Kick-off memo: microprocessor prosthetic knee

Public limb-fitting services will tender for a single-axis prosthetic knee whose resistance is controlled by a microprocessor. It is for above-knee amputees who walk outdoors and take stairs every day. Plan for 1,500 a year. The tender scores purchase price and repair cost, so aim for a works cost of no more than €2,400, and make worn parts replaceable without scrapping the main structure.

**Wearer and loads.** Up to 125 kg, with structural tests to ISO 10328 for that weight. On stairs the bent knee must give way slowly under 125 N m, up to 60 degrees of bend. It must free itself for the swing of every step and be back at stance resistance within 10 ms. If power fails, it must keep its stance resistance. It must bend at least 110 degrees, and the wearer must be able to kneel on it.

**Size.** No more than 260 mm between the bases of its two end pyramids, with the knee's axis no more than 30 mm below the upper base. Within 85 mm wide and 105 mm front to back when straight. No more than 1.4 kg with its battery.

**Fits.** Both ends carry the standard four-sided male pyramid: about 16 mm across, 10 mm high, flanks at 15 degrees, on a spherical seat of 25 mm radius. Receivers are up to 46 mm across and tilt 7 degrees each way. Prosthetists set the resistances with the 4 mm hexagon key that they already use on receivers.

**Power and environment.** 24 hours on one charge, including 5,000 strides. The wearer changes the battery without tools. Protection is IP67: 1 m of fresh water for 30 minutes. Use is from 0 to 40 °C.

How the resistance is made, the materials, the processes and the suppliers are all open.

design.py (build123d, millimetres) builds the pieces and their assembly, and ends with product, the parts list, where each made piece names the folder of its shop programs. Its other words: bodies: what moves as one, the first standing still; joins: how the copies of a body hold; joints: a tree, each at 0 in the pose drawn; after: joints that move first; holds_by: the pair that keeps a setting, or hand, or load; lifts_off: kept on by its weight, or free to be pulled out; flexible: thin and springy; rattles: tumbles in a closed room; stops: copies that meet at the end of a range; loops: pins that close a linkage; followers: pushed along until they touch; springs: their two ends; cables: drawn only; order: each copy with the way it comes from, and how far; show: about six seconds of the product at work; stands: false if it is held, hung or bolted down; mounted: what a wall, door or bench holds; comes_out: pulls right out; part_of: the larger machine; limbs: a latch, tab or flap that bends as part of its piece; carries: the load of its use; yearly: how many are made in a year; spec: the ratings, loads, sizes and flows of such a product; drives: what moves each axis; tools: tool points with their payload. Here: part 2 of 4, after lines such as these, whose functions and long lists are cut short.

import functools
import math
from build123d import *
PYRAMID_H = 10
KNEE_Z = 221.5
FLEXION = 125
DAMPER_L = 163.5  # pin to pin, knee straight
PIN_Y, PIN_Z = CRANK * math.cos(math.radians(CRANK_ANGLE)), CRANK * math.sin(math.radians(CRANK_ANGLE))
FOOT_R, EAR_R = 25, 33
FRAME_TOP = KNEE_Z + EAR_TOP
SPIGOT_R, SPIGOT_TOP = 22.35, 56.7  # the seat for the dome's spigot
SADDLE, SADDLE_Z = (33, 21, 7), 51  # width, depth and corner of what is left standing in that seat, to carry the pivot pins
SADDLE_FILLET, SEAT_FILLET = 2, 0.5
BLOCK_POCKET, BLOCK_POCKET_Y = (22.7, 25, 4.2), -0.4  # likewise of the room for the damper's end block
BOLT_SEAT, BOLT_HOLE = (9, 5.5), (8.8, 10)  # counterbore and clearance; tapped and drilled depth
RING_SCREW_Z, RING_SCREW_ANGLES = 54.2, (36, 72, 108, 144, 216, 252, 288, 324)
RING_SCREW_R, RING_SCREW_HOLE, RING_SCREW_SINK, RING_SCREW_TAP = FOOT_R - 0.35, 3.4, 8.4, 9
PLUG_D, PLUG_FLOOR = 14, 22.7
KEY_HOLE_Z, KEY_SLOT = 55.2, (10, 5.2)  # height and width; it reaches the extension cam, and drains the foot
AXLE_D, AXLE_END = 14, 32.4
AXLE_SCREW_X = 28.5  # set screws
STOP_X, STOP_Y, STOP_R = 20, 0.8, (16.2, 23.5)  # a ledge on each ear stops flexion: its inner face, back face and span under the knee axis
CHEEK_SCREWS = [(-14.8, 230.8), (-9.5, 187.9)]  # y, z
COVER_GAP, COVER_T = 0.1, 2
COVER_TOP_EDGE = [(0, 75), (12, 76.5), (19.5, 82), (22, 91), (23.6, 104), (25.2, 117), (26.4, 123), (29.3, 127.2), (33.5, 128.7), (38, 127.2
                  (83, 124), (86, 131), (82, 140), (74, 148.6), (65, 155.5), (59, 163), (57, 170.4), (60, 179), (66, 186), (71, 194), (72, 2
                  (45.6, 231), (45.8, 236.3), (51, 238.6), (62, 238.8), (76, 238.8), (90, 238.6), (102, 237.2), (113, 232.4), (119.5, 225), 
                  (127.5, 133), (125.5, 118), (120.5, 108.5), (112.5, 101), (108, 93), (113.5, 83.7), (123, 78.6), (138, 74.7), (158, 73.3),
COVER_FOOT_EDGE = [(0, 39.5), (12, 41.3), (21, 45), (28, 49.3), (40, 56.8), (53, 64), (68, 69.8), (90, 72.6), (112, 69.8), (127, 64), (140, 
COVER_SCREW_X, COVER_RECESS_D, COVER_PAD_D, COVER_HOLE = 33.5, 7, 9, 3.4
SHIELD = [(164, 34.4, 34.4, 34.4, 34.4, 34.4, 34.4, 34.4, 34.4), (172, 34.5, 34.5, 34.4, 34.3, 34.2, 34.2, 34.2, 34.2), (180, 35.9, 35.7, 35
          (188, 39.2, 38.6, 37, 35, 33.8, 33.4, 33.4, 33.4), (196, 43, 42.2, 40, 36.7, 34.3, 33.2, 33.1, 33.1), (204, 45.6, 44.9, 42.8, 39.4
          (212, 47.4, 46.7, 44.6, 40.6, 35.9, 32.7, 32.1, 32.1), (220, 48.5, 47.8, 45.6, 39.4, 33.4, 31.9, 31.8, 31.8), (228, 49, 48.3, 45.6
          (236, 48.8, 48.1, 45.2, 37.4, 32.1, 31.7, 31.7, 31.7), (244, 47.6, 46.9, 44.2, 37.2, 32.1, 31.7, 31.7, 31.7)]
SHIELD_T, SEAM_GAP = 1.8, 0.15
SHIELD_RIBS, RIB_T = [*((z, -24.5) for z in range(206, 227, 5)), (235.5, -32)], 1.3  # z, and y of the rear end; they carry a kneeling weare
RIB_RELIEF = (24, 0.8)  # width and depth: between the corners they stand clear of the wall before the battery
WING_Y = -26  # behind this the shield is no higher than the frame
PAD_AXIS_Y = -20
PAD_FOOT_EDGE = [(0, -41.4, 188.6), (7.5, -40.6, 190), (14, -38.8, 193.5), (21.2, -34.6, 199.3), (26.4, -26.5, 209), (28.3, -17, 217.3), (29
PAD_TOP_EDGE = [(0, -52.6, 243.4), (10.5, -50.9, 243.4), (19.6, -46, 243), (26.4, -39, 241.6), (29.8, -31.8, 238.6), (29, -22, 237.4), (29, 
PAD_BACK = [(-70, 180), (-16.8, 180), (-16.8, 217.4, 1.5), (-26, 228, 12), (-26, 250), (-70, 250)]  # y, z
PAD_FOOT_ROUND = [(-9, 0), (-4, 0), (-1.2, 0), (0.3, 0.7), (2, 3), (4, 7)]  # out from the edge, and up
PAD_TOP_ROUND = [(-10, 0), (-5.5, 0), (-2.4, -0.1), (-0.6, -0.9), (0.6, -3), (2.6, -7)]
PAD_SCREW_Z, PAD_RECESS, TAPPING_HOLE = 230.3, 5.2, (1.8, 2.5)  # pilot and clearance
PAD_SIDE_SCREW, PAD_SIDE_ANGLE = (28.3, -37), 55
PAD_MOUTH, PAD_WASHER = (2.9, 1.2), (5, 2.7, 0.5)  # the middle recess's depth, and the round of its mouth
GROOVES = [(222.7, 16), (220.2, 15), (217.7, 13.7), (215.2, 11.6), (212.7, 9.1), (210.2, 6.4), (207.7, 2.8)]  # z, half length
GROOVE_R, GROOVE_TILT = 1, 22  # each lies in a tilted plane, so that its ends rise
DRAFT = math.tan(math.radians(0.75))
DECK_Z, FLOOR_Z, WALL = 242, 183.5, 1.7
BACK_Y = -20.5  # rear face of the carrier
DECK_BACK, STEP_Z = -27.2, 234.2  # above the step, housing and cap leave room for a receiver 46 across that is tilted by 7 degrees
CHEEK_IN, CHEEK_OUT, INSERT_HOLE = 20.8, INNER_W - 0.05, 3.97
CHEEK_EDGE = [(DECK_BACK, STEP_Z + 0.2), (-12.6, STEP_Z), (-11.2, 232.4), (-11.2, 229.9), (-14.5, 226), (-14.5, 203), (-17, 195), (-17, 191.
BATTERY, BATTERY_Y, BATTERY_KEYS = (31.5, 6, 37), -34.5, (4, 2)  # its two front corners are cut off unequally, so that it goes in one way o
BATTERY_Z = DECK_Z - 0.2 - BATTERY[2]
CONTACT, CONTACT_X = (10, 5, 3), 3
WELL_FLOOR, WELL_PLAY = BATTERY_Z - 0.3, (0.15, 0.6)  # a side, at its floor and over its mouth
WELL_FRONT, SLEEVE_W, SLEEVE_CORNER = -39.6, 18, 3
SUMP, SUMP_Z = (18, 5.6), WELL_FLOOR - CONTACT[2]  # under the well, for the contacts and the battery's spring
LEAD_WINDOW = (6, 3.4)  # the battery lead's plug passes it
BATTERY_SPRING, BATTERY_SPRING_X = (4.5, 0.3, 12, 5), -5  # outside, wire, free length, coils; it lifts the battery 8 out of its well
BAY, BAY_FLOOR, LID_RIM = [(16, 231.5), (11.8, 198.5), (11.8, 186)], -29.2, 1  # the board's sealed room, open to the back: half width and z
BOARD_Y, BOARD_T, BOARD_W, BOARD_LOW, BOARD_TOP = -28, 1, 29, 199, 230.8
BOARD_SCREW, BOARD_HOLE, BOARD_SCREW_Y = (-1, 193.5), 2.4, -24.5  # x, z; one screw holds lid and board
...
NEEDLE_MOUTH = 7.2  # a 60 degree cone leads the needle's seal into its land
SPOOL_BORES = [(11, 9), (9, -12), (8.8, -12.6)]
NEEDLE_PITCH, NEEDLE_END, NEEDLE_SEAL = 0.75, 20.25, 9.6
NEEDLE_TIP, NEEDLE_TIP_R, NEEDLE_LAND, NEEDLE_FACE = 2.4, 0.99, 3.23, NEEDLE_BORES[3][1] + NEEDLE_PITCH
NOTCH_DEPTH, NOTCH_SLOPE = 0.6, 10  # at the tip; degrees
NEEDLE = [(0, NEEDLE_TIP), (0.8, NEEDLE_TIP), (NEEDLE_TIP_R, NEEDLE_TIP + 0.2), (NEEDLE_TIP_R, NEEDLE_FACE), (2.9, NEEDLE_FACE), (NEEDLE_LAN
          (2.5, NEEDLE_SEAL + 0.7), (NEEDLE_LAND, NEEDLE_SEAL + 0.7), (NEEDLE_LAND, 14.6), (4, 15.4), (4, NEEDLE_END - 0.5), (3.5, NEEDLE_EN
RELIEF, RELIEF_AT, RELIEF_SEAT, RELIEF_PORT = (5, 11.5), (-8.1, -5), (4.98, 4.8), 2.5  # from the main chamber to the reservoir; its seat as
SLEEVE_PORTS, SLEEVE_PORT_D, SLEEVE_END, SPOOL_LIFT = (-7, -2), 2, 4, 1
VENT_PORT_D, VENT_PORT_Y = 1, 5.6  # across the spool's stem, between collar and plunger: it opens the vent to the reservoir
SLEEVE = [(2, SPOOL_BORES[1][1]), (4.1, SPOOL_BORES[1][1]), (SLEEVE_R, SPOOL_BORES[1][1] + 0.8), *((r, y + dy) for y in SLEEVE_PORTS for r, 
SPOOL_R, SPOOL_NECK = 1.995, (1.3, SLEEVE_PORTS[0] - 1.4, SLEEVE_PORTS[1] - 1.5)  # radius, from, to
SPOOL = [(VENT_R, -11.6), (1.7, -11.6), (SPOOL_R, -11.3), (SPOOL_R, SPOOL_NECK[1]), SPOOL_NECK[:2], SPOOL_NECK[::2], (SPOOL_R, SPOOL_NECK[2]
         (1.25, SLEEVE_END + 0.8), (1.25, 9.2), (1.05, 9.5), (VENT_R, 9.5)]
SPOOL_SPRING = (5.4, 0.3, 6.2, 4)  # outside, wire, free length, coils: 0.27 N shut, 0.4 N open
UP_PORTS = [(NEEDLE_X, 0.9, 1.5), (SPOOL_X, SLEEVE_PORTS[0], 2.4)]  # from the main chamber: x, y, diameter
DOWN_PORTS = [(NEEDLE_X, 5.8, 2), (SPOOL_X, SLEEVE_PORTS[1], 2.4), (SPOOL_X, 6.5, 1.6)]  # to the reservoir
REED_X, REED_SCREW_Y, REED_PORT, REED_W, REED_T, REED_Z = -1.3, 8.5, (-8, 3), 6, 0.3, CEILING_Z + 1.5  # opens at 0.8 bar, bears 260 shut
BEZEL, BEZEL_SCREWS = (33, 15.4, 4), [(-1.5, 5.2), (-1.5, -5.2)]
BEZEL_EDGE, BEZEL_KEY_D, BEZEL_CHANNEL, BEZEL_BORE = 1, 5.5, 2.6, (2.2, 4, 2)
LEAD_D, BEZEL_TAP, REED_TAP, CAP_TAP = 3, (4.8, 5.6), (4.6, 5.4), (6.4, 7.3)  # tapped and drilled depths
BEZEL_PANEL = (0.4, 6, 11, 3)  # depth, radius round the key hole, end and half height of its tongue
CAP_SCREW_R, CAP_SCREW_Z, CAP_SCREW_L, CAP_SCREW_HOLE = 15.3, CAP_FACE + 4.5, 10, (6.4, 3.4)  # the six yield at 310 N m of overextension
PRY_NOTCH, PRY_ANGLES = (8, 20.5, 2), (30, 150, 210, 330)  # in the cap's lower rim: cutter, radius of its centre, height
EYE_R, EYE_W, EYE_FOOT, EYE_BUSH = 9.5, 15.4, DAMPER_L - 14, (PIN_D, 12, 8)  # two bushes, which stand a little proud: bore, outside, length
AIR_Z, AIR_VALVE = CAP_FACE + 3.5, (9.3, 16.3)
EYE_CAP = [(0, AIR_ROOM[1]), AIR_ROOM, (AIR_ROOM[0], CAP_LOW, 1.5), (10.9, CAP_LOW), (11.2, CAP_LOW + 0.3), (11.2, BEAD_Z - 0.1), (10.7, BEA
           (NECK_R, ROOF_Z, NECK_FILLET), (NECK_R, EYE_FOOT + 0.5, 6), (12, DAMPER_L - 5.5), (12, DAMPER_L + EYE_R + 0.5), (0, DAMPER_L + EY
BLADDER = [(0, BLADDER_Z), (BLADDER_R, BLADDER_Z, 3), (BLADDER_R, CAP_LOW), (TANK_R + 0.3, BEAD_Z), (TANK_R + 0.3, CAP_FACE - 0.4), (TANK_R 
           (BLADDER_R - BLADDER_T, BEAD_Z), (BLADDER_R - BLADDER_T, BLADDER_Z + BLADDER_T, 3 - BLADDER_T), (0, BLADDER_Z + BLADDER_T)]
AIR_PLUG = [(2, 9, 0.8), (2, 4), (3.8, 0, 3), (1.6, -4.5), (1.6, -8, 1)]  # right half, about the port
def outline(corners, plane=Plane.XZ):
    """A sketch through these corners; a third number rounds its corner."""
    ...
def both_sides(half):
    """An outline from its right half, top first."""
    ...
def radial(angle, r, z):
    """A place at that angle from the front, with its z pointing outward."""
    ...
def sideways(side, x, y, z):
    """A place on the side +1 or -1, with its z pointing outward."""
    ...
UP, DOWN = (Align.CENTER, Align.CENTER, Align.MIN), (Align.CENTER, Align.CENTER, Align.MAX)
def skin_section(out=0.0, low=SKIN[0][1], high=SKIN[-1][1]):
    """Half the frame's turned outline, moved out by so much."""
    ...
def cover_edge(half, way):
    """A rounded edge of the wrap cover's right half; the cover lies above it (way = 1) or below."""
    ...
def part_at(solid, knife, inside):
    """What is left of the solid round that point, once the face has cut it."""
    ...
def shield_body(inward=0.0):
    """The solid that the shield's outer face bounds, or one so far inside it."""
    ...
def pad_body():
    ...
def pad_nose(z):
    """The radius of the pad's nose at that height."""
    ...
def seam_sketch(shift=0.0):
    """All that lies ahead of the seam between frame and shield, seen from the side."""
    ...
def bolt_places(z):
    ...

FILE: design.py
def cover_blank(inner=COVER_GAP):
    """The wrap cover's wall between its two edges."""
    spot = (FOOT_R + 2, 0, 95)
    with BuildPart() as wall:
        revolve(Rot(0, 0, -90) * (skin_section(COVER_GAP + COVER_T) - skin_section(inner)), Axis.Z, 180)
        add(part_at(wall.solid(), cover_edge(COVER_TOP_EDGE, -1), spot), mode=Mode.REPLACE)
        add(part_at(wall.solid(), cover_edge(COVER_FOOT_EDGE, 1), spot), mode=Mode.REPLACE)
        mirror(about=Plane.YZ)
    return wall.part


def cover_screw_seat():
    """Hole and recess for a cover screw, outward from the axle's end."""
    floor, r = COVER_SCREW_X - AXLE_END, COVER_RECESS_D / 2
    return make_turned([(0, 0), (COVER_HOLE / 2, 0), (COVER_HOLE / 2, floor), (r - 0.3, floor), (r + 0.5, floor + 2), (r + 0.5, 20), (0, 20)])


def make_wrap_cover(inner=COVER_GAP):
    with BuildPart() as cover:
        add(cover_blank(inner))
        with Locations([sideways(side, AXLE_END, 0, KNEE_Z) for side in (1, -1)]):
            Cylinder(COVER_PAD_D / 2, 1.5, align=UP)  # bears on the axle's end
            add(cover_screw_seat(), mode=Mode.SUBTRACT)
        with Locations(radial(180, FOOT_R, KEY_HOLE_Z)):
            Cylinder(KEY_SLOT[0] / 2, 8, mode=Mode.SUBTRACT)
    return cover.part


def pad_edge(half, rounding):
    """The face that trims an edge of the pad, rounded on the outside."""
    points = [Vector(*p) for p in [*((-x, y, z) for x, y, z in half[:0:-1]), *half]]
    wires = []
    for out, up in rounding:
        ring = [p + Vector(p.X, min(p.Y - PAD_AXIS_Y, 0)).normalized() * out + Vector(0, 0, up) for p in points]
        wires.append(Wire([Edge.make_spline(ring, parameters=list(range(len(ring))))]))
    return Shell.make_loft(wires).face()


def pad_screws():
    """Where the washers of the pad's three screws bear."""
    sides = [Pos(s * PAD_SIDE_SCREW[0], PAD_SIDE_SCREW[1], PAD_SCREW_Z) * radial(s * PAD_SIDE_ANGLE, -2.9, 0) for s in (1, -1)]
    return [radial(0, 49.9, PAD_SCREW_Z), *sides]


def pad_screw_seat(rounded=False):
    """Recess and hole for a screw of the pad."""
    r, (depth, bend) = PAD_RECESS / 2, PAD_MOUTH
    mouth = [(r + 0.02, depth, bend), (r + 3, depth + 0.8), (r + 3.1, 6)] if rounded else [(r + 0.06, 6)]
    return make_turned([(0, -9), (TAPPING_HOLE[1] / 2, -9), (TAPPING_HOLE[1] / 2, 0), (r - 0.04, 0), *mouth, (0, 6)])


def pad_blank(inward=-0.05):
    spot = (0, -51, 225)
    with BuildPart() as pad:
        add(pad_body())
        split(bisect_by=Plane.XY.offset(SHIELD[-1][0] - 0.2), keep=Keep.BOTTOM)
        extrude(outline(PAD_BACK, Plane.YZ), 45, both=True, mode=Mode.INTERSECT)
        add(shield_body(inward), mode=Mode.SUBTRACT)
        add(part_at(pad.solid(), pad_edge(PAD_FOOT_EDGE, PAD_FOOT_ROUND), spot), mode=Mode.REPLACE)
        add(part_at(pad.solid(), pad_edge(PAD_TOP_EDGE, PAD_TOP_ROUND), spot), mode=Mode.REPLACE)
    return pad.part


def pad_moulding(inward=-0.05):
    with BuildPart() as pad:
        add(pad_blank(inward))
        for z, half in GROOVES:  # each is deepest in the middle and runs out at its ends
            r, deep = pad_nose(z), min(0.3 + half / 25, 0.85)
            rise = (r - math.sqrt(r * r - half * half) - deep) * math.tan(math.radians(GROOVE_TILT))
            sag = (r - math.sqrt(pad_nose(z + rise) ** 2 - half * half) - deep) / math.cos(math.radians(GROOVE_TILT))
            bow = (half * half + sag * sag) / (2 * sag) if sag > 0.5 else 80
            with BuildSketch(Plane.YZ) as groove:
                Circle(GROOVE_R)
            place, centre = Pos(0, PAD_AXIS_Y - r + deep - GROOVE_R, z) * Rot(GROOVE_TILT, 0, 0), Axis((0, bow + GROOVE_R, 0), (0, 0, 1))
            sweep_angle = math.degrees((half + 8) / bow)
            revolve(place * groove.sketch.rotate(centre, -sweep_angle), centre.located(place), 2 * sweep_angle, mode=Mode.SUBTRACT)
        with Locations(pad_screws()[0]):
            add(pad_screw_seat(rounded=True), mode=Mode.SUBTRACT)
    return pad.part


def make_kneecap_pad():
    with BuildPart() as pad:
        add(pad_moulding())
        with Locations(pad_screws()[1:]):
            add(pad_screw_seat(), mode=Mode.SUBTRACT)
    return pad.part


def top_draft():
    """The plane that trims the shield's top: it falls a little toward the front."""
    return Plane((0, BACK_Y, DECK_Z), x_dir=(1, 0, 0), z_dir=(0, -DRAFT, 1))


def wing_sketch():
    """What is taken off the shield's wings, seen from the side."""
    return outline([(WING_Y - 0.5, 260), (WING_Y, FRAME_TOP + 0.1), (12, FRAME_TOP - 0.4), (12, 260)], Plane.YZ)


def sleeve_sketch(out=0.0):
    """The battery's sleeve from above."""
    x, y, corner = SLEEVE_W + out, WELL_FRONT - out, SLEEVE_CORNER + 0.6 * out
    return outline(both_sides([(x + 0.4, BACK_Y), (x, y + corner), (x - corner, y)]), Plane.XY.offset(FLOOR_Z))


def shield_ribs():
    """Level ribs that reach round the battery's sleeve; the top one leaves room for the latch's trough."""
    with BuildPart() as ribs:
        for z, back in SHIELD_RIBS:
            with BuildSketch(Plane.XZ.offset(-back)):
                with Locations((0, z)):
                    Rectangle(70, RIB_T)
            extrude(amount=26, taper=-0.6)
        extrude(sleeve_sketch(0.1), DECK_Z - FLOOR_Z, dir=(0, 0, 1), mode=Mode.SUBTRACT)
        with Locations((0, WELL_FRONT, FLOOR_Z)):
            Box(RIB_RELIEF[0], 2 * RIB_RELIEF[1], DECK_Z - FLOOR_Z, align=UP, mode=Mode.SUBTRACT)
        with BuildSketch(Plane.XZ.offset(-WELL_FRONT)):
            with Locations((0, SHIELD_RIBS[-1][0])):
                Rectangle(LATCH_W + 6, 5)
        extrude(amount=12, taper=0.6, mode=Mode.SUBTRACT)
    return ribs.part


def shield_room():
    """The shield's hollow, less its bosses and ribs."""
    with BuildPart() as room:
        add(shield_body(SHIELD_T))
        add(shield_ribs(), mode=Mode.SUBTRACT)
        for x, z in SHIELD_SCREWS:
            with Locations(Pos(x, BACK_Y - WALL, z) * Rot(90, 0, 0)):
                Cone(2.4, 2.8, 20, align=UP, mode=Mode.SUBTRACT)
                Cone(0.9, 0.82, 6, align=UP)
        for side in (1, -1):  # ribs that the pad's side screws bite into
            with BuildSketch(Plane.XZ.offset(-DECK_BACK + 0.6)):
                with Locations((side * (SLEEVE_W + 0.3 + 4), PAD_SCREW_Z)):
                    Rectangle(8, 4.4)
            extrude(amount=16, taper=-0.75, mode=Mode.SUBTRACT)
    return room.part


def make_shield():
    with BuildPart() as shield:
        add(shield_body())
        add(shield_room(), mode=Mode.SUBTRACT)
        extrude(seam_sketch(SEAM_GAP), 45, both=True, mode=Mode.INTERSECT)
        split(bisect_by=top_draft(), keep=Keep.BOTTOM)
        extrude(wing_sketch(), 45, both=True, mode=Mode.SUBTRACT)
        with Locations(pad_screws()[0]):
            Cylinder(TAPPING_HOLE[1] / 2, 6, align=DOWN, mode=Mode.SUBTRACT)
        with Locations(pad_screws()[1:]):
            Cylinder(TAPPING_HOLE[0] / 2, 13, align=DOWN, mode=Mode.SUBTRACT)
    return shield.part


def bay_sketch(y, out=0.0):
    """The board's room from behind, moved out by so much."""
    (wide, top), (narrow, step), (_, low) = BAY
    return outline(both_sides([(wide + out, top + out, 1 + out), (wide + out, step - out, 1 + out), (narrow + out, step - out), (narrow + out, low - out, 2.5 + out)]), Plane.XZ.offset(-y))


def board_bay():
    """The board's room, with the lid's rebate, the board's boss and pads, and the window to the battery's contacts."""
    with BuildPart() as bay:
        extrude(bay_sketch(BACK_Y), BACK_Y - BAY_FLOOR, dir=(0, -1, 0), taper=0.75)
        extrude(bay_sketch(BACK_Y, LID_RIM + 0.1), WALL, dir=(0, -1, 0))
        with Locations([from_behind(x, BOARD_Y, z) for x, z in (BOARD_SCREW, *BOARD_PADS)]):
            Cylinder(1.9, 2, align=DOWN, mode=Mode.SUBTRACT)
        with Locations(from_behind(BOARD_SCREW[0], BOARD_Y, BOARD_SCREW[1])):
            Cylinder(2.5, 2, align=DOWN, mode=Mode.SUBTRACT)
            Cone(0.82, 0.9, 6.8, align=DOWN)
        with Locations((CONTACT_X, BAY_FLOOR, SUMP_Z)):
            Box(LEAD_WINDOW[0], BAY_FLOOR - BATTERY_Y - SUMP[1] / 2 + 0.2, LEAD_WINDOW[1], align=(Align.CENTER, Align.MAX, Align.MIN))
    return bay.part


def sensor_pocket():
    """The pocket for the angle sensor in the left cheek, and the channel that runs down from it."""
    x, y, z = HALL_AT
    wall, channel, inside = x - HALL[0] / 2 - GLUE_LINE, -CHEEK_IN - HALL_CHANNEL[0], 1 - CHEEK_IN
    top, low = z + HALL[2] / 2 + GLUE_LINE, z - HALL[2] / 2 - GLUE_LINE
    corners = [(inside, top), (wall, top), (wall, low), (channel, low), (channel, HALL_CHANNEL[1]), (inside, HALL_CHANNEL[1])]
    with BuildPart() as pocket:
        extrude(outline(corners, Plane.XZ.offset(HALL[1] / 2 - y)), 4, dir=(0, 1, 0), taper=-0.75)
    return pocket.part


def carrier_back():
    """What the rear half of the carrier's mould fills: the trough between the cheeks, all behind their edge, and the board's room."""
    with BuildPart() as back:
        extrude(outline([(DECK_BACK, 270), *CHEEK_EDGE, (CHEEK_EDGE[-1][0], 150), (30, 150), (30, 270)], Plane.YZ), 60, both=True)
        extrude(outline(both_sides([(CHEEK_IN + 0.25, 0), (CHEEK_IN, -17), (CHEEK_IN - 1, BACK_Y)]), Plane.XY.offset(150)), 120, dir=(0, 0, 1))
        add(board_bay())
        add(sensor_pocket())
        with Locations((0, DECK_BACK, STEP_Z + 0.2)):  # thins the wall behind the battery
            Box(2 * LUG_X + LUG_W, 2 * (DECK_BACK - BAY_FLOOR), DECK_Z - STEP_Z - 2.4, align=UP)
        extrude(Pos(0, HINGE_Y, HINGE_Z) * Rot(-CAP_OPEN, 0, 0) * outline(HEEL, Plane.YZ), HEEL_W / 2 + 0.4, both=True)  # seat of the cap's heel
    return back.part


def latch_arm():
    """The latch: an upright leaf with a barb, which the finger presses back."""
    with BuildPart() as arm:
        extrude(outline(LATCH, Plane.YZ), LATCH_W, both=True)
        extrude(outline(both_sides([(LATCH_W / 2 - 0.1, LEDGE_Z + 3), (LATCH_W / 2 + 0.1, LATCH_FLOOR - 1)])), 60, both=True, mode=Mode.INTERSECT)
    return arm.part


def latch_way():
    """The room ahead of the latch, which the front half of the carrier's mould fills."""
    with BuildPart() as way:
        with BuildSketch(Plane.XZ.offset(-LATCH_Y)):
            with Locations((0, LATCH_FLOOR)):
                Rectangle(LATCH_W + 2.2, 30, align=(Align.CENTER, Align.MIN))
        extrude(amount=30, taper=-0.6)
    return way.part


def battery_sketch(play=0.0):
    """The battery from above, or a hole with so much play round it."""
    x, y = BATTERY[0] / 2 + play, BATTERY[1] / 2 + play
    left, right = (key + 0.6 * play for key in BATTERY_KEYS)
    return outline([(*corner, 0.6 + play) for corner in ((x, y), (-x, y), (-x, left - y), (left - x, -y), (x - right, -y), (x, right - y))], Plane.XY)


def battery_well():
    """What the slide of the carrier's mould leaves: the well with its sump, and the room behind the latch."""
    with BuildPart() as well:
        with BuildSketch(Plane.XY.offset(LATCH_FLOOR)):
            with Locations((0, LATCH_BACK)):
                Rectangle(LATCH_W + 1.8, 8, align=(Align.CENTER, Align.MAX))
        extrude(amount=DECK_Z + 1 - LATCH_FLOOR, taper=-0.75)
        split(bisect_by=Plane.XZ.offset(-LATCH_Y), keep=Keep.BOTTOM)
        add(latch_arm(), mode=Mode.SUBTRACT)
        loft([(Pos(0, BATTERY_Y, z) * battery_sketch(play)).face() for z, play in zip((WELL_FLOOR, DECK_Z + 5), WELL_PLAY)])
        with BuildSketch(Plane.XY.offset(SUMP_Z)):
            with Locations((0, BATTERY_Y)):
                RectangleRounded(*SUMP, 0.3)
        extrude(amount=WELL_FLOOR - SUMP_Z)
        with Locations((BATTERY_SPRING_X, BATTERY_Y, SUMP_Z)):  # the spring's first coil grips this peg
            Cone(BATTERY_SPRING[0] / 2 - BATTERY_SPRING[1] + 0.02, BATTERY_SPRING[0] / 2 - BATTERY_SPRING[1] - 0.15, 1.8, align=UP, mode=Mode.SUBTRACT)
    return well.part


def latch_box():
    """The walls of the latch's trough."""
    with BuildPart() as box:
        with BuildSketch(Plane.XZ.offset(-WELL_FRONT - 0.3)):
            with Locations((0, LATCH_FLOOR - 1.5)):
                Rectangle(LATCH_W + 5.4, DECK_Z - 0.8 - LATCH_FLOOR + 1.5, align=(Align.CENTER, Align.MIN))
        extrude(amount=16, taper=0.6)
        add(shield_body(SHIELD_T + 0.3), mode=Mode.INTERSECT)
    return box.part


def battery_sleeve():
    """The walls round the battery and its sump."""
    root = BACK_Y - WALL + 0.5
    with BuildPart() as sleeve:
        for half, low, front in ((SLEEVE_W, WELL_FLOOR - WALL, WELL_FRONT), (SUMP[0] / 2 + WALL, SUMP_Z - WALL, BATTERY_Y - SUMP[1] / 2 - WALL)):
            with BuildSketch(Plane.XZ.offset(-root)):
                with Locations((0, low)):
                    Rectangle(2 * half, DECK_Z - 1 - low, align=(Align.CENTER, Align.MIN))
            extrude(amount=root - front, taper=0.75)
        extrude(sleeve_sketch(), DECK_Z - FLOOR_Z, dir=(0, 0, 1), mode=Mode.INTERSECT)
        add(shield_body(SHIELD_T + 0.25), mode=Mode.INTERSECT)
    return sleeve.part


def carrier_blank():
    """The carrier's outside, as the front half of its mould shapes it."""
    inner, step = BACK_Y - WALL, DECK_BACK - WALL
    post = 47 + WELL_FRONT
    with BuildPart() as blank:
        add(shield_body(SHIELD_T + 0.2))
        extrude(outline(both_sides([(CHEEK_OUT, -2), (CHEEK_OUT - 50 * 0.01, -52)]), Plane.XY.offset(170)), 80, dir=(0, 0, 1), mode=Mode.INTERSECT)
        extrude(outline([(0, DECK_Z), (-55, DECK_Z), (-55, DECK_Z - WALL + 0.25), (step, DECK_Z - WALL - 0.1), (step, STEP_Z - WALL + 0.25), (inner, STEP_Z - WALL + 0.15), (inner, FLOOR_Z + WALL + 0.3),
                         (-55, FLOOR_Z + WALL - 0.1), (-55, FLOOR_Z + 0.5), (0, FLOOR_Z - 0.2)], Plane.YZ), 40, both=True, mode=Mode.INTERSECT)
        add(battery_sleeve())
        extrude(bay_sketch(inner + 0.5, WALL + 0.1), inner + 0.5 - BAY_FLOOR + WALL, dir=(0, -1, 0), taper=0.75)
        extrude(bay_sketch(inner + 0.5, LID_RIM + 1.4), 1.9, dir=(0, -1, 0))  # ahead of the lid's rebate
        add(latch_box())
        with BuildSketch(Plane.XZ.offset(-step - 0.5)):  # boss for the cap spring's leg
            with Locations((SPRING_SEAT[0] + 0.3, DECK_Z - 1)):
                Rectangle(3, SPRING_HOLE[1] + 1, align=(Align.CENTER, Align.MAX))
        extrude(amount=3, taper=0.75)
        with Locations(Pos(0, WELL_FRONT, PAD_SCREW_Z) * Rot(90, 0, 0)):  # the post for the pad's middle screw
            Cone(POST_D / 2, POST_D / 2 - 0.1, post, align=UP)
            with Locations((0, 0, post)):
                Cone(0.82, 0.9, post - 0.1, align=DOWN, mode=Mode.SUBTRACT)
        with Locations((0, WELL_FRONT, PAD_SCREW_Z + 1.7)):  # web from the post to the latch's trough
            Box(2.4, post - 0.3, 1.2, align=(Align.CENTER, Align.MAX, Align.MIN))
        with Locations(Pos(BOARD_SCREW[0], BAY_FLOOR, BOARD_SCREW[1]) * Rot(90, 0, 0)):
            Cone(2.5, 2.4, 7, align=UP)
        with Locations([Pos(x, inner, z) * Rot(90, 0, 0) for x, z in SHIELD_SCREWS]):
            Cylinder(TAPPING_HOLE[1] / 2, 2 * WALL + 1, mode=Mode.SUBTRACT)
        add(latch_way(), mode=Mode.SUBTRACT)
        add(latch_arm())
    return blank.part

def hinge_lugs():
    with BuildPart() as lugs:
        for side in (1, -1):
            lug = [(DECK_BACK - 0.1, DECK_Z - 1), (DECK_BACK - 0.1, DECK_Z), (HINGE_Y + HINGE_R, DECK_Z + 0.6), (HINGE_Y + HINGE_R, HINGE_Z + HINGE_R, 1.5), (HINGE_Y - HINGE_R, HINGE_Z + HINGE_R, 1.5), (HINGE_Y - HINGE_R, DECK_Z - 1)]
            extrude(outline(lug, Plane.YZ.offset(side * LUG_X)), LUG_W / 2, both=True)
    return lugs.part


def make_battery_carrier():
    with BuildPart() as carrier:
        add(carrier_blank())
        add(carrier_back(), mode=Mode.SUBTRACT)
        add(battery_well(), mode=Mode.SUBTRACT)
        add(hinge_lugs())
        with Locations(sideways(1, 0, HINGE_Y, HINGE_Z)):
            Cylinder(HINGE_HOLE[0] / 2, 2 * LUG_X + LUG_W + 1, mode=Mode.SUBTRACT)
        with Locations([sideways(side, CHEEK_IN - 0.5, y, z) for side in (1, -1) for y, z in CHEEK_SCREWS]):
            Cylinder(INSERT_HOLE / 2, 6, align=UP, mode=Mode.SUBTRACT)
        with Locations(SPRING_SEAT):
            add(make_bit(*SPRING_HOLE, 118), mode=Mode.SUBTRACT)
    return carrier.part


def make_board_lid():
    screw = from_behind(BOARD_SCREW[0], BOARD_SEAT_Y, BOARD_SCREW[1])
    board, inner = BOARD_Y + BOARD_T, BACK_Y - WALL
    with BuildPart() as lid:
        extrude(bay_sketch(BACK_Y, LID_RIM), WALL, dir=(0, -1, 0))
        with Locations([from_behind(x, inner, z) for x, z in BOARD_PADS]):
            Cone(0.8, 1, inner - board, align=DOWN)
        with Locations(from_behind(BOARD_SCREW[0], inner, BOARD_SCREW[1])):
            Cone(3.1, 3.35, inner - board, align=DOWN)
        with Locations(screw):
            Cone(2.2, 2.3, BACK_Y - BOARD_SEAT_Y, align=UP, mode=Mode.SUBTRACT)
            Cylinder(TAPPING_HOLE[1] / 2, BOARD_SEAT_Y - board, align=DOWN, mode=Mode.SUBTRACT)
        with Locations([from_behind(x, BACK_Y, z) for x, z in LEAD_HOLES]):
            Cylinder(GROMMET[1] / 2, WALL, align=DOWN, mode=Mode.SUBTRACT)
    return lid.part


def gasket_corners(play=0.0):
    width, depth, (front, rear), _ = GASKET
    return both_sides([(width / 2 + play, depth / 2 + play, rear + play), (width / 2 + play, -depth / 2 - play, front + play)])


def cap_blank():
    with BuildPart() as cap:
        extrude(outline(both_sides([(CAP_W / 2, HINGE_Y), (CAP_W / 2, CAP_FRONT, CAP_CORNER)]), Plane.XY.offset(CAP_Z)), CAP_T, dir=(0, 0, 1))
        with Locations(sideways(1, 0, HINGE_Y, HINGE_Z)):
            Cylinder(HINGE_R, CAP_W)
        extrude(Pos(0, HINGE_Y, HINGE_Z) * outline(HEEL, Plane.YZ), HEEL_W / 2, both=True)
        with BuildSketch(Plane.XY.offset(CAP_Z + CAP_T)):
            with Locations((0, CAP_BOSS[3])):
                SlotOverall(*CAP_BOSS[:2])
        extrude(amount=CAP_BOSS[2], taper=20)
        with BuildSketch(Plane.XY.offset(CAP_Z)):  # the window that the latch stands in
            with Locations((0, sum(LATCH_WINDOW) / 2)):
                Rectangle(LATCH_W + 1.4, LATCH_WINDOW[1] - LATCH_WINDOW[0])
        extrude(amount=4, taper=-1, mode=Mode.SUBTRACT)
        with BuildSketch(Plane.XY.offset(LEDGE_Z)):  # the ledge, open to the front for a fingertip
            with Locations((0, LATCH_WINDOW[1] + 0.2)):
                RectangleRounded(LATCH_W + 3, 8, 1, align=(Align.CENTER, Align.MAX))
        extrude(amount=3, taper=-5, mode=Mode.SUBTRACT)
        extrude(Pos(0, BATTERY_Y, CAP_Z) * outline(gasket_corners(0.15), Plane.XY), GASKET_SUNK, dir=(0, 0, 1), mode=Mode.SUBTRACT)
        with Locations([(x, HINGE_Y, HINGE_Z) for x in (-LUG_X, LUG_X)]):
            Box(LUG_W + 0.4, 2 * HINGE_R + 0.8, 6, mode=Mode.SUBTRACT)
        with Locations((CAP_SPRING_X, HINGE_Y, HINGE_Z)):
            Box(3, 2 * HINGE_R + 0.8, 6, mode=Mode.SUBTRACT)
    return cap.part


def make_battery_cap():
    with BuildPart() as cap:
        add(cap_blank())
        with Locations([sideways(side, CAP_W / 2, HINGE_Y, HINGE_Z) for side in (1, -1)]):
            add(make_bit(HINGE_HOLE[1], CAP_W / 2 - HINGE_X + 0.3, 118), mode=Mode.SUBTRACT)
    return cap.part


def make_cap_gasket():
    with BuildPart() as gasket:
        extrude(outline(gasket_corners(), Plane.XY), GASKET[3], dir=(0, 0, 1))
    return gasket.part


def make_battery_spring():
    return make_ring(BATTERY_SPRING[0], BATTERY_SPRING[0] - 2 * BATTERY_SPRING[1], BATTERY_Z - SUMP_Z)


def board_sketch():
    """The main board, seen from behind the knee."""
    x, z, half = -BOARD_SCREW[0], BOARD_SCREW[1], BOARD_W / 2
    corners = [(-half, BOARD_TOP, 1), (-half, BOARD_LOW, 1), (x - 3, BOARD_LOW, 1), (x - 3, z - 3, 2.5), (x + 3, z - 3, 2.5), (x + 3, BOARD_LOW, 1), (half, BOARD_LOW, 1), (half, BOARD_TOP, 1)]
    return outline([(c[0], c[1] - BOARD_LOW, c[2]) for c in corners], Plane.XY)


def make_main_board():
    with BuildPart() as board:
        extrude(board_sketch(), BOARD_T, dir=(0, 0, 1))
        with Locations((-BOARD_SCREW[0], BOARD_SCREW[1] - BOARD_LOW)):
            Hole(BOARD_HOLE / 2)
    return board.part


# ---------------------------------------------------------------- knee joint and foot
def make_turned(section):
    with BuildPart() as piece:
        revolve(outline(section), Axis.Z)
    return piece.part


def make_bit(d, depth, angle=140):
    """The hole that a drill leaves, down from z = 0."""
    return make_turned([(0, 0), (d / 2, 0), (d / 2, -depth), (0, -depth - (d / 2 / math.tan(math.radians(angle / 2)) if angle < 180 else 0))])


def make_tapped(d, pitch, thread, depth, angle=140):
    """A blind tapped hole, down from z = 0."""
    with BuildPart() as hole:
        add(make_bit(round((d - pitch) * 20 + 0.01) / 20, depth, angle))
        Cylinder(d / 2, thread, align=DOWN)
    return hole.part


def make_mouth(d, bore):
    """A 60 degree lead-in for a seal, down from z = 0."""
    return make_turned([(0, 0), (d / 2, 0), (bore / 2, (bore - d) * math.cos(math.radians(30))), (0, (bore - d) * math.cos(math.radians(30)))])


def socket_drill(af):
    return round(af * 20.6) / 20


def make_socket(af, depth):
    """A broached hexagon socket with room for the chips, down from z = 0."""
    with BuildPart() as socket:
        add(make_bit(socket_drill(af), depth + 0.8))
        with BuildSketch():
            RegularPolygon(af / 2 + 0.03, 6, major_radius=False)
        extrude(amount=-depth)
    return socket.part


def flank_sketch():
    """What the cutter takes from one side of a pyramid."""
    slope = math.tan(math.radians(PYRAMID_FLANK))
    return [(PYRAMID_AF / 2 + slope, PYRAMID_H + 1), (PYRAMID_AF / 2 - slope * (PYRAMID_H - 0.7), 0.7, PYRAMID_ROOT), (14, 0.7), (14, PYRAMID_H + 1)]


def key_sketch(play=0.0):
    """A pyramid's foot from above, with so much play in its pocket."""
    with BuildSketch() as key:
        RectangleRounded(KEY_AF - 2 * play, KEY_AF - 2 * play, KEY_CORNER - play)
    return key.sketch


def key_pocket():
    """The pocket for a pyramid's foot, down from z = 0."""
    with BuildPart() as pocket:
        extrude(key_sketch(), -KEY_DEPTH)
        fillet(pocket.edges().group_by(Axis.Z)[0], KEY_EDGE)
    return pocket.part


def make_pyramid():
    with BuildPart() as pyramid:
        revolve(outline(PYRAMID), Axis.Z)
        with BuildPart(mode=Mode.INTERSECT):
            extrude(Pos(0, 0, -KEY_DEPTH) * key_sketch(KEY_PLAY), KEY_DEPTH)
            Cylinder(KEY_R, PYRAMID_H, align=UP)
        chamfer(pyramid.edges().group_by(Axis.Z)[0], KEY_EDGE)
        for turn in range(0, 360, 90):
            extrude(Rot(0, 0, turn) * outline(flank_sketch()), 12, both=True, mode=Mode.SUBTRACT)
        with Locations(Pos(0, 0, -KEY_DEPTH) * Rot(180, 0, 0)):
            add(make_tapped(DRAW_BOLT[0], 1.25, *DRAW_HOLE), mode=Mode.SUBTRACT)
    return pyramid.part


def rotor_sketch(plane=Plane.YZ):
    """The rotor from the side: a drum in front, the crank's lug behind."""
    upper, lower = math.radians(55), math.radians(-58)  # the ways that the lug's two flanks face
    along = lambda a, z: PIN_Y + (LUG_R - (z - PIN_Z) * math.sin(a)) / math.cos(a)
    far, mid = LUG_R / math.cos((upper - lower) / 2), (upper + lower) / 2
    return outline([(-ROTOR_FRONT, ROTOR_DECK), (-ROTOR_FRONT, -ROTOR_LOW, ROTOR_LOW), (along(lower, -ROTOR_LOW), -ROTOR_LOW, ROTOR_LOW),
                    (PIN_Y + far * math.cos(mid), PIN_Z + far * math.sin(mid), LUG_R), (along(upper, ROTOR_DECK), ROTOR_DECK)], plane)


def tooth_sketch():
    """The tooth that meets a ledge of the frame, from the side."""
    with BuildSketch() as tooth:
        add(Rot(0, 0, FLEXION) * outline(TOOTH, Plane.XY))
        Circle(STOP_R[0], mode=Mode.SUBTRACT)
        Rectangle(60, 2 * ROTOR_DECK, mode=Mode.INTERSECT)
    return Plane.YZ * tooth.sketch


def fork_sketches():
    """The fork for the damper's eye: from below, through the top where the eye's neck lies at full flexion, and from behind."""
    with BuildSketch() as slot:
        RectangleRounded(SLOT_W, 40, SLOT_CORNER, align=(Align.CENTER, Align.MIN))
    return Pos(0, SLOT_FRONT, SLOT_TOP) * slot.sketch, Pos(0, NECK_Y, SLOT_TOP) * slot.sketch, Pos(0, SLOT_FRONT, SLOT_TOP) * Rot(-90, 0, 0) * slot.sketch


def make_rotor():
    with BuildPart() as rotor:
        Sphere(SEAT_R)
        with Locations((0, 0, ROTOR_DECK)):
            Box(60, 60, SEAT_H - ROTOR_DECK, align=UP, mode=Mode.INTERSECT)
        extrude(rotor_sketch(), ROTOR_W, both=True)
        extrude(tooth_sketch(), HUB_END, both=True)
        with Locations(sideways(1, 0, 0, 0)):
            Cylinder(HUB_R, 2 * HUB_END)
        below, above, behind = fork_sketches()
        extrude(below, 40, dir=(0, 0, -1), mode=Mode.SUBTRACT)
        extrude(above, 10, dir=(0, 0, 1), mode=Mode.SUBTRACT)
        extrude(behind, 30, dir=(0, 1, 0), mode=Mode.SUBTRACT)
        with Locations(sideways(1, 0, 0, 0)):
            Cylinder(AXLE_CLEAR / 2, 60, mode=Mode.SUBTRACT)
        with Locations([sideways(side, NEEDLE_FLOOR, 0, 0) for side in (1, -1)]):
            Cylinder(NEEDLE_SEAT / 2, 20, align=UP, mode=Mode.SUBTRACT)
        with Locations([sideways(side, WASHER_X, 0, 0) for side in (1, -1)]):
            Cylinder(WASHER_D / 2, 2, align=UP, mode=Mode.SUBTRACT)
            Cone(NEEDLE_OD / 2 - 0.1, NEEDLE_OD / 2 + 0.3, 0.4, align=DOWN, mode=Mode.SUBTRACT)
        with Locations(sideways(1, 0, PIN_Y, PIN_Z)):
            Cylinder(PIN_D / 2, 60, mode=Mode.SUBTRACT)
        with Locations([sideways(side, ROTOR_W, PIN_Y, PIN_Z) for side in (1, -1)]):
            Cone(PIN_D / 2, PIN_D / 2 + 0.4, 0.4, align=DOWN, mode=Mode.SUBTRACT)
        with Locations(Pos(PIN_SCREW_X, PIN_Y, PIN_Z) * Rot(-90, 0, 0)):
            Cylinder(2, LUG_R + 1, align=UP, mode=Mode.SUBTRACT)
        with Locations((0, 0, SEAT_H)):
            add(key_pocket(), mode=Mode.SUBTRACT)
        with Locations((0, 0, SEAT_H - KEY_DEPTH - DRAW_FLOOR)):
            Cylinder(DRAW_SEAT[1] / 2, DRAW_FLOOR, align=UP, mode=Mode.SUBTRACT)
            Cylinder(DRAW_SEAT[0] / 2, 40, align=DOWN, mode=Mode.SUBTRACT)
        with Locations((0, 0, ROTOR_PLUG_Z)):
            Cylinder(PLUG_D / 2, 10, align=DOWN, mode=Mode.SUBTRACT)
    return rotor.part


def make_knee_axle():
    with BuildPart() as axle:
        revolve(outline(AXLE), Axis.Z)
        with Locations(Pos(0, 0, AXLE_END), Pos(0, 0, -AXLE_END) * Rot(180, 0, 0)):
            add(make_tapped(3, 0.5, *AXLE_HOLE), mode=Mode.SUBTRACT)
        with Locations([(0, AXLE_D - AXLE_FLAT, side * AXLE_SCREW_X) for side in (1, -1)]):
            Box(AXLE_D, AXLE_D, AXLE_FLAT_W, mode=Mode.SUBTRACT)
    return axle.part


def make_upper_pin():
    with BuildPart() as pin:
        revolve(outline(UPPER_PIN), Axis.Z)
        with Locations((0, PIN_D - AXLE_FLAT, PIN_SCREW_X)):
            Box(PIN_D, PIN_D, AXLE_FLAT_W, mode=Mode.SUBTRACT)
    return pin.part


def make_thrust_washer():
    return make_turned(WASHER)


def make_pivot_pin():
    with BuildPart() as pin:
        revolve(outline(PIVOT), Axis.Z)
        with Locations((0, STUB_BODY - AXLE_FLAT, STUB_SCREW_X)):
            Box(STUB_BODY, STUB_BODY, AXLE_FLAT_W, mode=Mode.SUBTRACT)
        with Locations((0, 0, PLUG_FLOOR)):
            add(make_tapped(5, 0.8, *PULLER_HOLE), mode=Mode.SUBTRACT)
    return pin.part


def make_side_plug():
    return make_turned(PLUG)


def make_load_ring():
    return make_turned(LOAD_RING)


def make_sensor_lid():
    with BuildPart() as lid:
        revolve(outline(SENSOR_LID), Axis.Z)
        with Locations((*GAUGE_HOLE, LID_TOP)):
            Hole(GAUGE_HOLE_D / 2)
    return lid.part


def dome_section():
    """The dome as turned: its round side is the pyramid's spherical seat."""
    with BuildSketch(Plane.XZ) as sketch:
        add(outline(DOME, Plane.XY))
        with BuildSketch(mode=Mode.INTERSECT), Locations((0, PYRAMID_H + SEAT_H)):
            Circle(SEAT_R)
            Rectangle(2 * SEAT_R, SEAT_R, align=(Align.CENTER, Align.MIN))
    return sketch.sketch


def well_sketch():
    """The room in the dome's spigot for the end block, the frame's saddle and the hexagon key."""
    with BuildSketch() as well:
        RectangleRounded(SADDLE[0] + 2 * SADDLE_FILLET, BLOCK_POCKET[1] - 2 * BLOCK_POCKET_Y, SADDLE[2] + SADDLE_FILLET)
        Rectangle(KEY_SLOT[1], FOOT_R + 2, align=(Align.CENTER, Align.MIN))
    return well.sketch


def make_dome():
    with BuildPart() as dome:
        revolve(dome_section(), Axis.Z)
        revolve(outline(MOAT), Axis.Z, mode=Mode.SUBTRACT)
        with Locations(Pos(0, 0, PYRAMID_H) * Rot(180, 0, 0)):
            add(key_pocket(), mode=Mode.SUBTRACT)
        extrude(Pos(0, 0, LID_TOP) * well_sketch(), SPIGOT_TOP - LID_TOP, mode=Mode.SUBTRACT)
        with Locations(bolt_places(SPIGOT_TOP)):
            add(make_tapped(5, 0.8, *BOLT_HOLE, 180), mode=Mode.SUBTRACT)
        with Locations(sideways(-1, 0, 0, GAUGE_Z)):
            Cylinder(GAUGE_HOLE_D / 2, TUBE[1] + 1, align=UP, mode=Mode.SUBTRACT)
        with Locations([radial(a, SPIGOT_R, RING_SCREW_Z) for a in RING_SCREW_ANGLES]):
            Cylinder(1.5, RING_SCREW_TAP, align=DOWN, mode=Mode.SUBTRACT)
    return dome.part


# ---------------------------------------------------------------- damper
def from_behind(x, y, z):
    """A place on the damper, with its z pointing to the back."""
    return Pos(x, y, z) * Rot(-90, 0, 0)


def end_block_sketch(plane=Plane.XZ):
    w = END_BLOCK[0] / 2
    side = END_LOW + END_ARC - math.sqrt(END_ARC**2 - w**2)
    with BuildSketch() as sketch:
        with BuildLine():
            Polyline((-w, side), (-w, END_TOP), (w, END_TOP), (w, side))
            ThreePointArc((w, side), (0, END_LOW), (-w, side))
        make_face()
        fillet(sketch.vertices().group_by(Axis.Y)[0], 1)
    return plane * sketch.sketch


def make_end_block():
    with BuildPart() as block:
        extrude(end_block_sketch(), END_BLOCK[1] / 2, both=True)
        chamfer(block.faces().filter_by(Axis.Y).edges(), END_EDGE)
        with Locations(from_behind(0, 0, CAM_Z)):
            Cylinder(CAM_D / 2, 30, mode=Mode.SUBTRACT)
        with Locations((0, 0, END_TOP)):
            Cylinder(FOOT_THREAD[0] / 2, END_TOP - CAM_Z, align=DOWN, mode=Mode.SUBTRACT)
        with Locations([sideways(side, END_BLOCK[0] / 2, 0, 0) for side in (1, -1)]):
            Cylinder(STUB_BUSH[1] / 2, STUB_SEAT, align=DOWN, mode=Mode.SUBTRACT)
            Cone(STUB_BUSH[1] / 2, STUB_BUSH[1] / 2 + 0.3, 0.3, align=DOWN, mode=Mode.SUBTRACT)
    return block.part


def make_extension_cam():
    with BuildPart() as cam:
        revolve(outline(CAM), Axis.Z)
        Cylinder(CAM_D, CAM_NECK[1], mode=Mode.SUBTRACT)
        with Locations((0, CAM_THROW, 0)):
            Cylinder(CAM_NECK[0] / 2, CAM_NECK[1])
        with Locations((0, 0, CAM_END)):
            add(make_socket(*ADJUSTER_KEY), mode=Mode.SUBTRACT)
        with BuildSketch(Plane.XY.offset(CAM_END)):
            SlotCenterPoint((0, CAM_HEAD), (0, CAM_TICK[2]), CAM_TICK[0])
        extrude(amount=-CAM_TICK[1], mode=Mode.SUBTRACT)
    return cam.part


def make_extension_stem():
    return make_turned(STEM)


def make_rod():
    with BuildPart() as rod:
        revolve(outline(ROD), Axis.Z)
        Cylinder(THROAT_D / 2, ROD_TOP, align=UP, mode=Mode.SUBTRACT)
        with Locations(Pos(0, 0, ROD_FOOT) * Rot(180, 0, 0)):
            add(make_bit(ROD_BORE, THROAT[0] - ROD_FOOT), mode=Mode.SUBTRACT)
            add(make_mouth(ROD_MOUTH, ROD_BORE), mode=Mode.SUBTRACT)
        with Locations((ROD_FLAT, 0, SIDE_HOLE_Z)):
            Box(1, ROD_R, ROD_SHOULDER - SIDE_HOLE_Z + 1, align=(Align.MIN, Align.CENTER, Align.MIN), mode=Mode.SUBTRACT)
        with Locations((0, 0, ROD_TOP)):
            add(make_bit(ROD_BORE, ROD_TOP - THROAT[1]), mode=Mode.SUBTRACT)
        with Locations(sideways(1, 0, 0, SIDE_HOLE_Z)):
            Cylinder(SIDE_HOLE_D / 2, ROD_R + 1, align=UP, mode=Mode.SUBTRACT)
        with Locations(sideways(1, 0, 0, BALL_PIN_Z)):
            Cylinder(BALL_PIN_HOLE / 2, 12, mode=Mode.SUBTRACT)
    return rod.part


def make_bumper():
    return make_turned(BUMPER)


def make_bumper_cup():
    with BuildPart() as cup:
        revolve(outline(BUMPER_CUP), Axis.Z)
        with BuildSketch(Plane.XY.offset(CUP_Z)):
            Circle(CUP_GROOVE[1])
            Circle(CUP_GROOVE[0], mode=Mode.SUBTRACT)
        extrude(amount=CUP_FLOOR - CUP_Z, mode=Mode.SUBTRACT)
        fillet(cup.edges().filter_by_position(Axis.Z, CUP_FLOOR, CUP_FLOOR), CUP_FILLET)
    return cup.part


def make_valve_guide():
    return make_turned(GUIDE)


def make_swing_valve():
    return make_turned(SWING_VALVE)


def pocket_sketch():
    """The pockets through which the oil presses the swing valve open."""
    with BuildSketch(Plane.XY.offset(PISTON_Z)) as pockets:
        with PolarLocations(PORT_POCKET[0], 3, 60):
            SlotCenterToCenter(*PORT_POCKET[1:], rotation=90)
    return pockets.sketch


def make_piston():
    with BuildPart() as piston:
        revolve(outline(PISTON), Axis.Z)
        with BuildSketch(Plane.XY.offset(PISTON_Z)):
            with PolarLocations(BEND_PORTS[0], 3, 60):
                Circle(BEND_PORTS[1] / 2)
            with PolarLocations(RETURN_PORTS[0], 3):
                Circle(RETURN_PORTS[1] / 2)
        extrude(amount=SHIM_Z - PISTON_Z, mode=Mode.SUBTRACT)
        with BuildSketch(Plane.XY.offset(PISTON_Z)):  # feed the return ports past the swing valve
            with PolarLocations(RETURN_PORTS[0] + 5, 3):
                SlotCenterToCenter(10, PORT_SLOT[0])
        extrude(amount=PORT_SLOT[1], mode=Mode.SUBTRACT)
        extrude(pocket_sketch(), PORT_SLOT[1], mode=Mode.SUBTRACT)
    return piston.part


def make_ring(outside, inside, high):
    with BuildPart() as ring:
        Cylinder(outside / 2, high, align=UP)
        Hole(inside / 2)
    return ring.part


def make_shim():
    return make_ring(*SHIM)


def make_cylinder():
    with BuildPart() as cylinder:
        revolve(outline(CYLINDER), Axis.Z)
        with Locations(sideways(-1, BARREL_R, 0, BLEED_Z)):
            add(make_tapped(2.5, 0.45, *BLEED_TAP, 118), mode=Mode.SUBTRACT)
            add(make_bit(BLEED_D, BARREL_R - BLEED_R + BLEED_D / 2, 118), mode=Mode.SUBTRACT)
        with Locations((-BLEED_R, 0, BLEED_Z)):
            Cylinder(BLEED_D / 2, 3, align=UP, mode=Mode.SUBTRACT)
    return cylinder.part


def make_seal_collar():
    return make_turned(COLLAR)


def boss_sketch():
    """The boss for needle and solenoid, from above."""
    return outline(both_sides([(BODY_R - 0.2, 0), (BOSS_W, BOSS_Y)]), Plane.XY)

def reed_sketch(play=0.0):
    with BuildSketch() as sketch:
        with Locations((0, (REED_PORT[0] - REED_SCREW_Y) / 2)):
            SlotCenterToCenter(REED_SCREW_Y - REED_PORT[0], REED_W + play, rotation=90)
    return sketch.sketch


def cap_screw_places(z):
    return [Pos(0, 0, z) * p for p in PolarLocations(CAP_SCREW_R, 6)]


def make_valve_block():
    with BuildPart() as block:
        revolve(outline(BLOCK), Axis.Z)
        with BuildPart():
            revolve(outline([(15, BOSS[0][1]), *BOSS, (15, BOSS[-1][1])]), Axis.Z)
            extrude(Pos(0, 0, BLOCK_Z) * boss_sketch(), CAP_FACE - BLOCK_Z, dir=(0, 0, 1), mode=Mode.INTERSECT)
            Cylinder(BODY_R - 1, CAP_FACE, align=UP, mode=Mode.SUBTRACT)
        for x, bores in ((NEEDLE_X, NEEDLE_BORES), (SPOOL_X, SPOOL_BORES)):
            with Locations(from_behind(x, BOSS_Y, VALVE_Z)):
                for d, floor in bores:
                    add(make_bit(d, BOSS_Y - floor, 140 if d < 3 else 180), mode=Mode.SUBTRACT)
        with Locations(from_behind(SPOOL_X, BOSS_Y, VALVE_Z)):
            Cone(SPOOL_BORES[0][0] / 2, SPOOL_BORES[0][0] / 2 + 0.4, 0.4, align=DOWN, mode=Mode.SUBTRACT)
        with Locations(from_behind(NEEDLE_X, NEEDLE_BORES[1][1], VALVE_Z)):
            add(make_mouth(NEEDLE_MOUTH, NEEDLE_BORES[2][0]), mode=Mode.SUBTRACT)
        with Locations((*RELIEF_AT, CEILING_Z)):
            for d, depth in ((RELIEF_SEAT[0], RELIEF[1] - 0.5), (RELIEF_SEAT[1], RELIEF[1]), (RELIEF_PORT, TANK_Z - CEILING_Z)):
                Cylinder(d / 2, depth, align=UP, mode=Mode.SUBTRACT)
            Cone(RELIEF[0] / 2 + 0.3, RELIEF[0] / 2 - 0.1, 0.4, align=UP, mode=Mode.SUBTRACT)
        with Locations(from_behind(LEAD_X, 0, VALVE_Z)):
            Cylinder(LEAD_D / 2, 2 * BOSS_Y, mode=Mode.SUBTRACT)
        with Locations([from_behind(x, BOSS_Y, VALVE_Z + z) for x, z in BEZEL_SCREWS]):
            add(make_tapped(2, 0.4, *BEZEL_TAP), mode=Mode.SUBTRACT)
        for x, y, d in UP_PORTS:
            with Locations((x, y, VALVE_Z)):
                Cylinder(d / 2, VALVE_Z - CEILING_Z, align=DOWN, mode=Mode.SUBTRACT)
        for x, y, d in DOWN_PORTS:
            with Locations((x, y, VALVE_Z)):
                Cylinder(d / 2, TANK_Z - VALVE_Z, align=UP, mode=Mode.SUBTRACT)
        extrude(Pos(REED_X, REED_SCREW_Y, CEILING_Z) * reed_sketch(0.4), REED_Z - CEILING_Z, dir=(0, 0, 1), mode=Mode.SUBTRACT)
        with Locations((REED_X, REED_PORT[0], REED_Z)):
            Cylinder(REED_PORT[1] / 2, TANK_Z - REED_Z, align=UP, mode=Mode.SUBTRACT)
        with Locations(Pos(REED_X, REED_SCREW_Y, REED_Z) * Rot(180, 0, 0)):
            add(make_tapped(2, 0.4, *REED_TAP), mode=Mode.SUBTRACT)
        with Locations(cap_screw_places(CAP_FACE)):
            add(make_tapped(3, 0.5, *CAP_TAP), mode=Mode.SUBTRACT)
    return block.part


def make_reed():
    with BuildPart() as reed:
        extrude(reed_sketch(), REED_T)
        Hole(1.1)
    return reed.part


def notch_place():
    """The root of the needle's notch at its tip, with z along the root and x pointing out of the notch."""
    return Pos(NEEDLE_TIP_R - NOTCH_DEPTH, 0, NEEDLE_TIP) * Rot(0, NOTCH_SLOPE, 0)


def make_stance_needle():
    with BuildPart() as needle:
        revolve(outline(NEEDLE), Axis.Z)
        extrude(notch_place() * outline([(0, 0), (1, -1), (1, 1)], Plane.XY), 4, both=True, mode=Mode.SUBTRACT)
        with Locations((0, 0, NEEDLE_END)):
            add(make_socket(*ADJUSTER_KEY), mode=Mode.SUBTRACT)
    return needle.part


def make_spool_sleeve():
    with BuildPart() as sleeve:
        revolve(outline(SLEEVE), Axis.Z)
        with Locations([sideways(1, 0, 0, y) for y in SLEEVE_PORTS]):
            Cylinder(SLEEVE_PORT_D / 2, 12, mode=Mode.SUBTRACT)
    return sleeve.part


def make_spool():
    with BuildPart() as spool:
        revolve(outline(SPOOL), Axis.Z)
        with Locations(sideways(1, 0, 0, VENT_PORT_Y)):
            Cylinder(VENT_PORT_D / 2, 2 * SPOOL_R, mode=Mode.SUBTRACT)
    return spool.part


def make_spool_spring():
    return make_ring(SPOOL_SPRING[0], SPOOL_SPRING[0] - 2 * SPOOL_SPRING[1], SPOOL_BORES[0][1] - SLEEVE_END - 0.8)


def bezel_sketches():
    """Outline, the sunk panel round the key hole, and the channel for the solenoid's lead."""
    _, r, end, half = BEZEL_PANEL
    with BuildSketch() as rim:
        RectangleRounded(*BEZEL[:2], 2.5)
    with BuildSketch() as panel:
        with Locations((NEEDLE_X, 0)):
            Circle(r - 1)
        with Locations(((NEEDLE_X + end) / 2, 0)):
            RectangleRounded(end - NEEDLE_X, 2 * half - 1, 1.6)
    with BuildSketch() as channel:
        with Locations(((SPOOL_X + LEAD_X - 0.5) / 2, 0)):
            SlotCenterToCenter(LEAD_X - 0.5 - SPOOL_X, 3.2)
    return rim.sketch, panel.sketch, channel.sketch


def make_bezel():
    rim, panel, channel = bezel_sketches()
    with BuildPart() as bezel:
        extrude(rim, BEZEL[2])
        chamfer(bezel.edges().group_by(Axis.Z)[-1], BEZEL_EDGE)
        extrude(Pos(0, 0, BEZEL[2]) * panel, -BEZEL_PANEL[0], mode=Mode.SUBTRACT)
        extrude(channel, BEZEL_CHANNEL, mode=Mode.SUBTRACT)
        with Locations((NEEDLE_X, 0, BEZEL[2])):
            Hole(BEZEL_KEY_D / 2)
        with Locations([(x, z, BEZEL[2]) for x, z in BEZEL_SCREWS]):
            CounterBoreHole(BEZEL_BORE[0] / 2, BEZEL_BORE[1] / 2, BEZEL_BORE[2])
    return bezel.part


def eye_sketch(plane=Plane.YZ):
    """The eye from the side, running down into the neck."""
    with BuildSketch() as sketch:
        with Locations((0, DAMPER_L)):
            Circle(EYE_R)
        Polygon(*both_sides([(6.6, EYE_FOOT), (EYE_R - 0.9, DAMPER_L - 4)]), align=None)
    return plane * sketch.sketch


def pry_places():
    return [Rot(0, 0, angle) * Pos(PRY_NOTCH[1], 0, CAP_FACE) for angle in PRY_ANGLES]


def make_eye_cap():
    with BuildPart() as cap:
        revolve(outline(EYE_CAP), Axis.Z)
        with BuildPart(mode=Mode.INTERSECT):
            extrude(eye_sketch(), EYE_W / 2, both=True)
            Cylinder(BODY_R + 1, EYE_FOOT, align=UP)
        with Locations(sideways(1, 0, 0, DAMPER_L)):
            Cylinder(EYE_BUSH[1] / 2, 30, mode=Mode.SUBTRACT)
        with Locations([sideways(side, EYE_W / 2, 0, DAMPER_L) for side in (1, -1)]):
            Cone(EYE_BUSH[1] / 2, EYE_BUSH[1] / 2 + 0.4, 0.4, align=DOWN, mode=Mode.SUBTRACT)
        with Locations(cap_screw_places(CAP_SCREW_Z)):
            Cylinder(CAP_SCREW_HOLE[0] / 2, 8, align=UP, mode=Mode.SUBTRACT)
            Cylinder(CAP_SCREW_HOLE[1] / 2, 6, align=DOWN, mode=Mode.SUBTRACT)
        with Locations(pry_places()):
            Cylinder(PRY_NOTCH[0] / 2, PRY_NOTCH[2], align=UP, mode=Mode.SUBTRACT)
        with Locations(from_behind(0, 0, AIR_Z)):
            Cylinder(2.5, BODY_R + 1, align=UP, mode=Mode.SUBTRACT)
    return cap.part


def make_bladder():
    return make_turned(BLADDER)


def make_air_plug():
    with BuildPart() as plug:
        extrude(outline(both_sides(AIR_PLUG), Plane.XY), 1.2, dir=(0, 0, 1))
        Cylinder(1.6, BODY_R - AIR_VALVE[1] + 2.5, align=DOWN)
    return plug.part


# ---------------------------------------------------------------- bought parts
def make_screw(d, length, head, key, sunk=0.0):
    """Any screw: head is its outline (r, z), key its hexagon socket's size and depth."""
    with BuildPart() as screw:
        revolve(outline([(0, -length), (0.38 * d, -length), (d / 2, 0.12 * d - length), (d / 2, -sunk), *head, (0, head[-1][1])]), Axis.Z)
        with BuildSketch(Plane.XY.offset(head[-1][1])):
            RegularPolygon(key[0] / 2, 6, major_radius=False)
        extrude(amount=-key[1], mode=Mode.SUBTRACT)
    return screw.part


def make_cap_screw(d, length):
    r, key = {2: (1.9, 1.5), 3: (2.75, 2.5), 5: (4.25, 4), 8: (6.5, 6)}[d]
    return make_screw(d, length, [(r, 0), (r, 0.9 * d), (r - 0.08 * d, d)], (key, 0.55 * d))


def make_button_screw(length):
    return make_screw(3, length, [(2.85, 0), (2.85, 0.3), (2.3, 1.25, 2), (1.25, 1.65)], (2, 1.1))


def make_sunk_screw(length):
    return make_screw(3, length, [(3.36, 0)], (2, 1.1), 1.86)


def make_pan_screw(d, length):
    return make_screw(d, length, [(2, 0), (2, 1.6, 0.8), (1.1, 1.6)], (1.5, 1))


def make_tapping_screw(length):
    with BuildPart() as screw:
        add(make_screw(2.2, length - 1.5, [(2.1, 0), (2.1, 1.8, 0.9), (1.1, 1.8)], (1.5, 1.1)))
        with Locations((0, 0, -length)):
            Cone(0.2, 0.38 * 2.2, 1.5, align=UP)
    return screw.part


def make_set_screw(d, length):
    return make_screw(d, length, [(d / 2 - 0.2, 0)], (d / 2, 0.45 * d), 0.2)


def make_dowel(d, length):
    with BuildPart() as dowel:
        Cylinder(d / 2, length, align=UP)
        chamfer(dowel.edges().filter_by(GeomType.CIRCLE), d / 10)
    return dowel.part


def make_o_ring(bore, cord):
    with BuildPart() as ring:
        Torus((bore + cord) / 2, cord / 2)
    return ring.part


def make_bush(bore, outside, length):
    with BuildPart() as bush:
        Cylinder(outside / 2, length, align=UP)
        Hole(bore / 2)
        chamfer(bush.edges().filter_by(GeomType.CIRCLE), 0.25)
    return bush.part


def make_needle_cup():
    with BuildPart() as cup:
        Cylinder(NEEDLE_OD / 2, NEEDLE_L)
        fillet(cup.edges().filter_by(GeomType.CIRCLE), 0.4)
        Cylinder(NEEDLE_OD / 2 - 1, NEEDLE_L - 1.4, mode=Mode.SUBTRACT)
        Cylinder(AXLE_D / 2 + 0.3, NEEDLE_L, mode=Mode.SUBTRACT)
    return cup.part


def make_needle_cage():
    middle = AXLE_D / 2 + 1
    with BuildPart() as cage:
        Cylinder(middle + 0.3, NEEDLE_L - 1.6)
        Cylinder(middle - 0.3, NEEDLE_L, mode=Mode.SUBTRACT)
        with PolarLocations(middle, 24):
            Cylinder(0.99, NEEDLE_L - 2.2)
    return cage.part


def make_axle_seal():
    r, out, high = AXLE_D / 2 - 0.15, NEEDLE_OD / 2, AXLE_SEAL_L
    return make_turned([(r + 0.5, 0), (out, 0), (out, high), (out - 0.7, high), (out - 0.8, 1), (r + 0.6, high - 0.3), (r, high - 0.5), (r + 0.5, 1)])


def make_clip():
    with BuildPart() as clip:
        with BuildSketch():
            Circle(CLIP[1] / 2)
            Circle(CLIP[0] / 2, mode=Mode.SUBTRACT)
            Rectangle(CLIP[1], 0.88 * CLIP[0], align=(Align.MAX, Align.CENTER), mode=Mode.SUBTRACT)
        extrude(amount=CLIP[2])
    return clip.part


def make_piston_nut():
    with BuildPart() as nut:
        with BuildSketch():
            RegularPolygon(6.5, 6, major_radius=False)
            Circle(ROD_STUD, mode=Mode.SUBTRACT)
        extrude(amount=NUT_H)
    return nut.part


def make_ball(d):
    with BuildPart() as ball:
        Sphere(d / 2)
    return ball.part


def make_band():
    """The piston's guide band, split at one place."""
    with BuildPart() as band:
        add(make_ring(2 * BORE_R - 0.02, 2 * (BORE_R - BAND[1]), BAND[0]))
        with Locations((BORE_R, 0, 0)):
            Box(6, 1.5, 3 * BAND[0], mode=Mode.SUBTRACT)
    return band.part
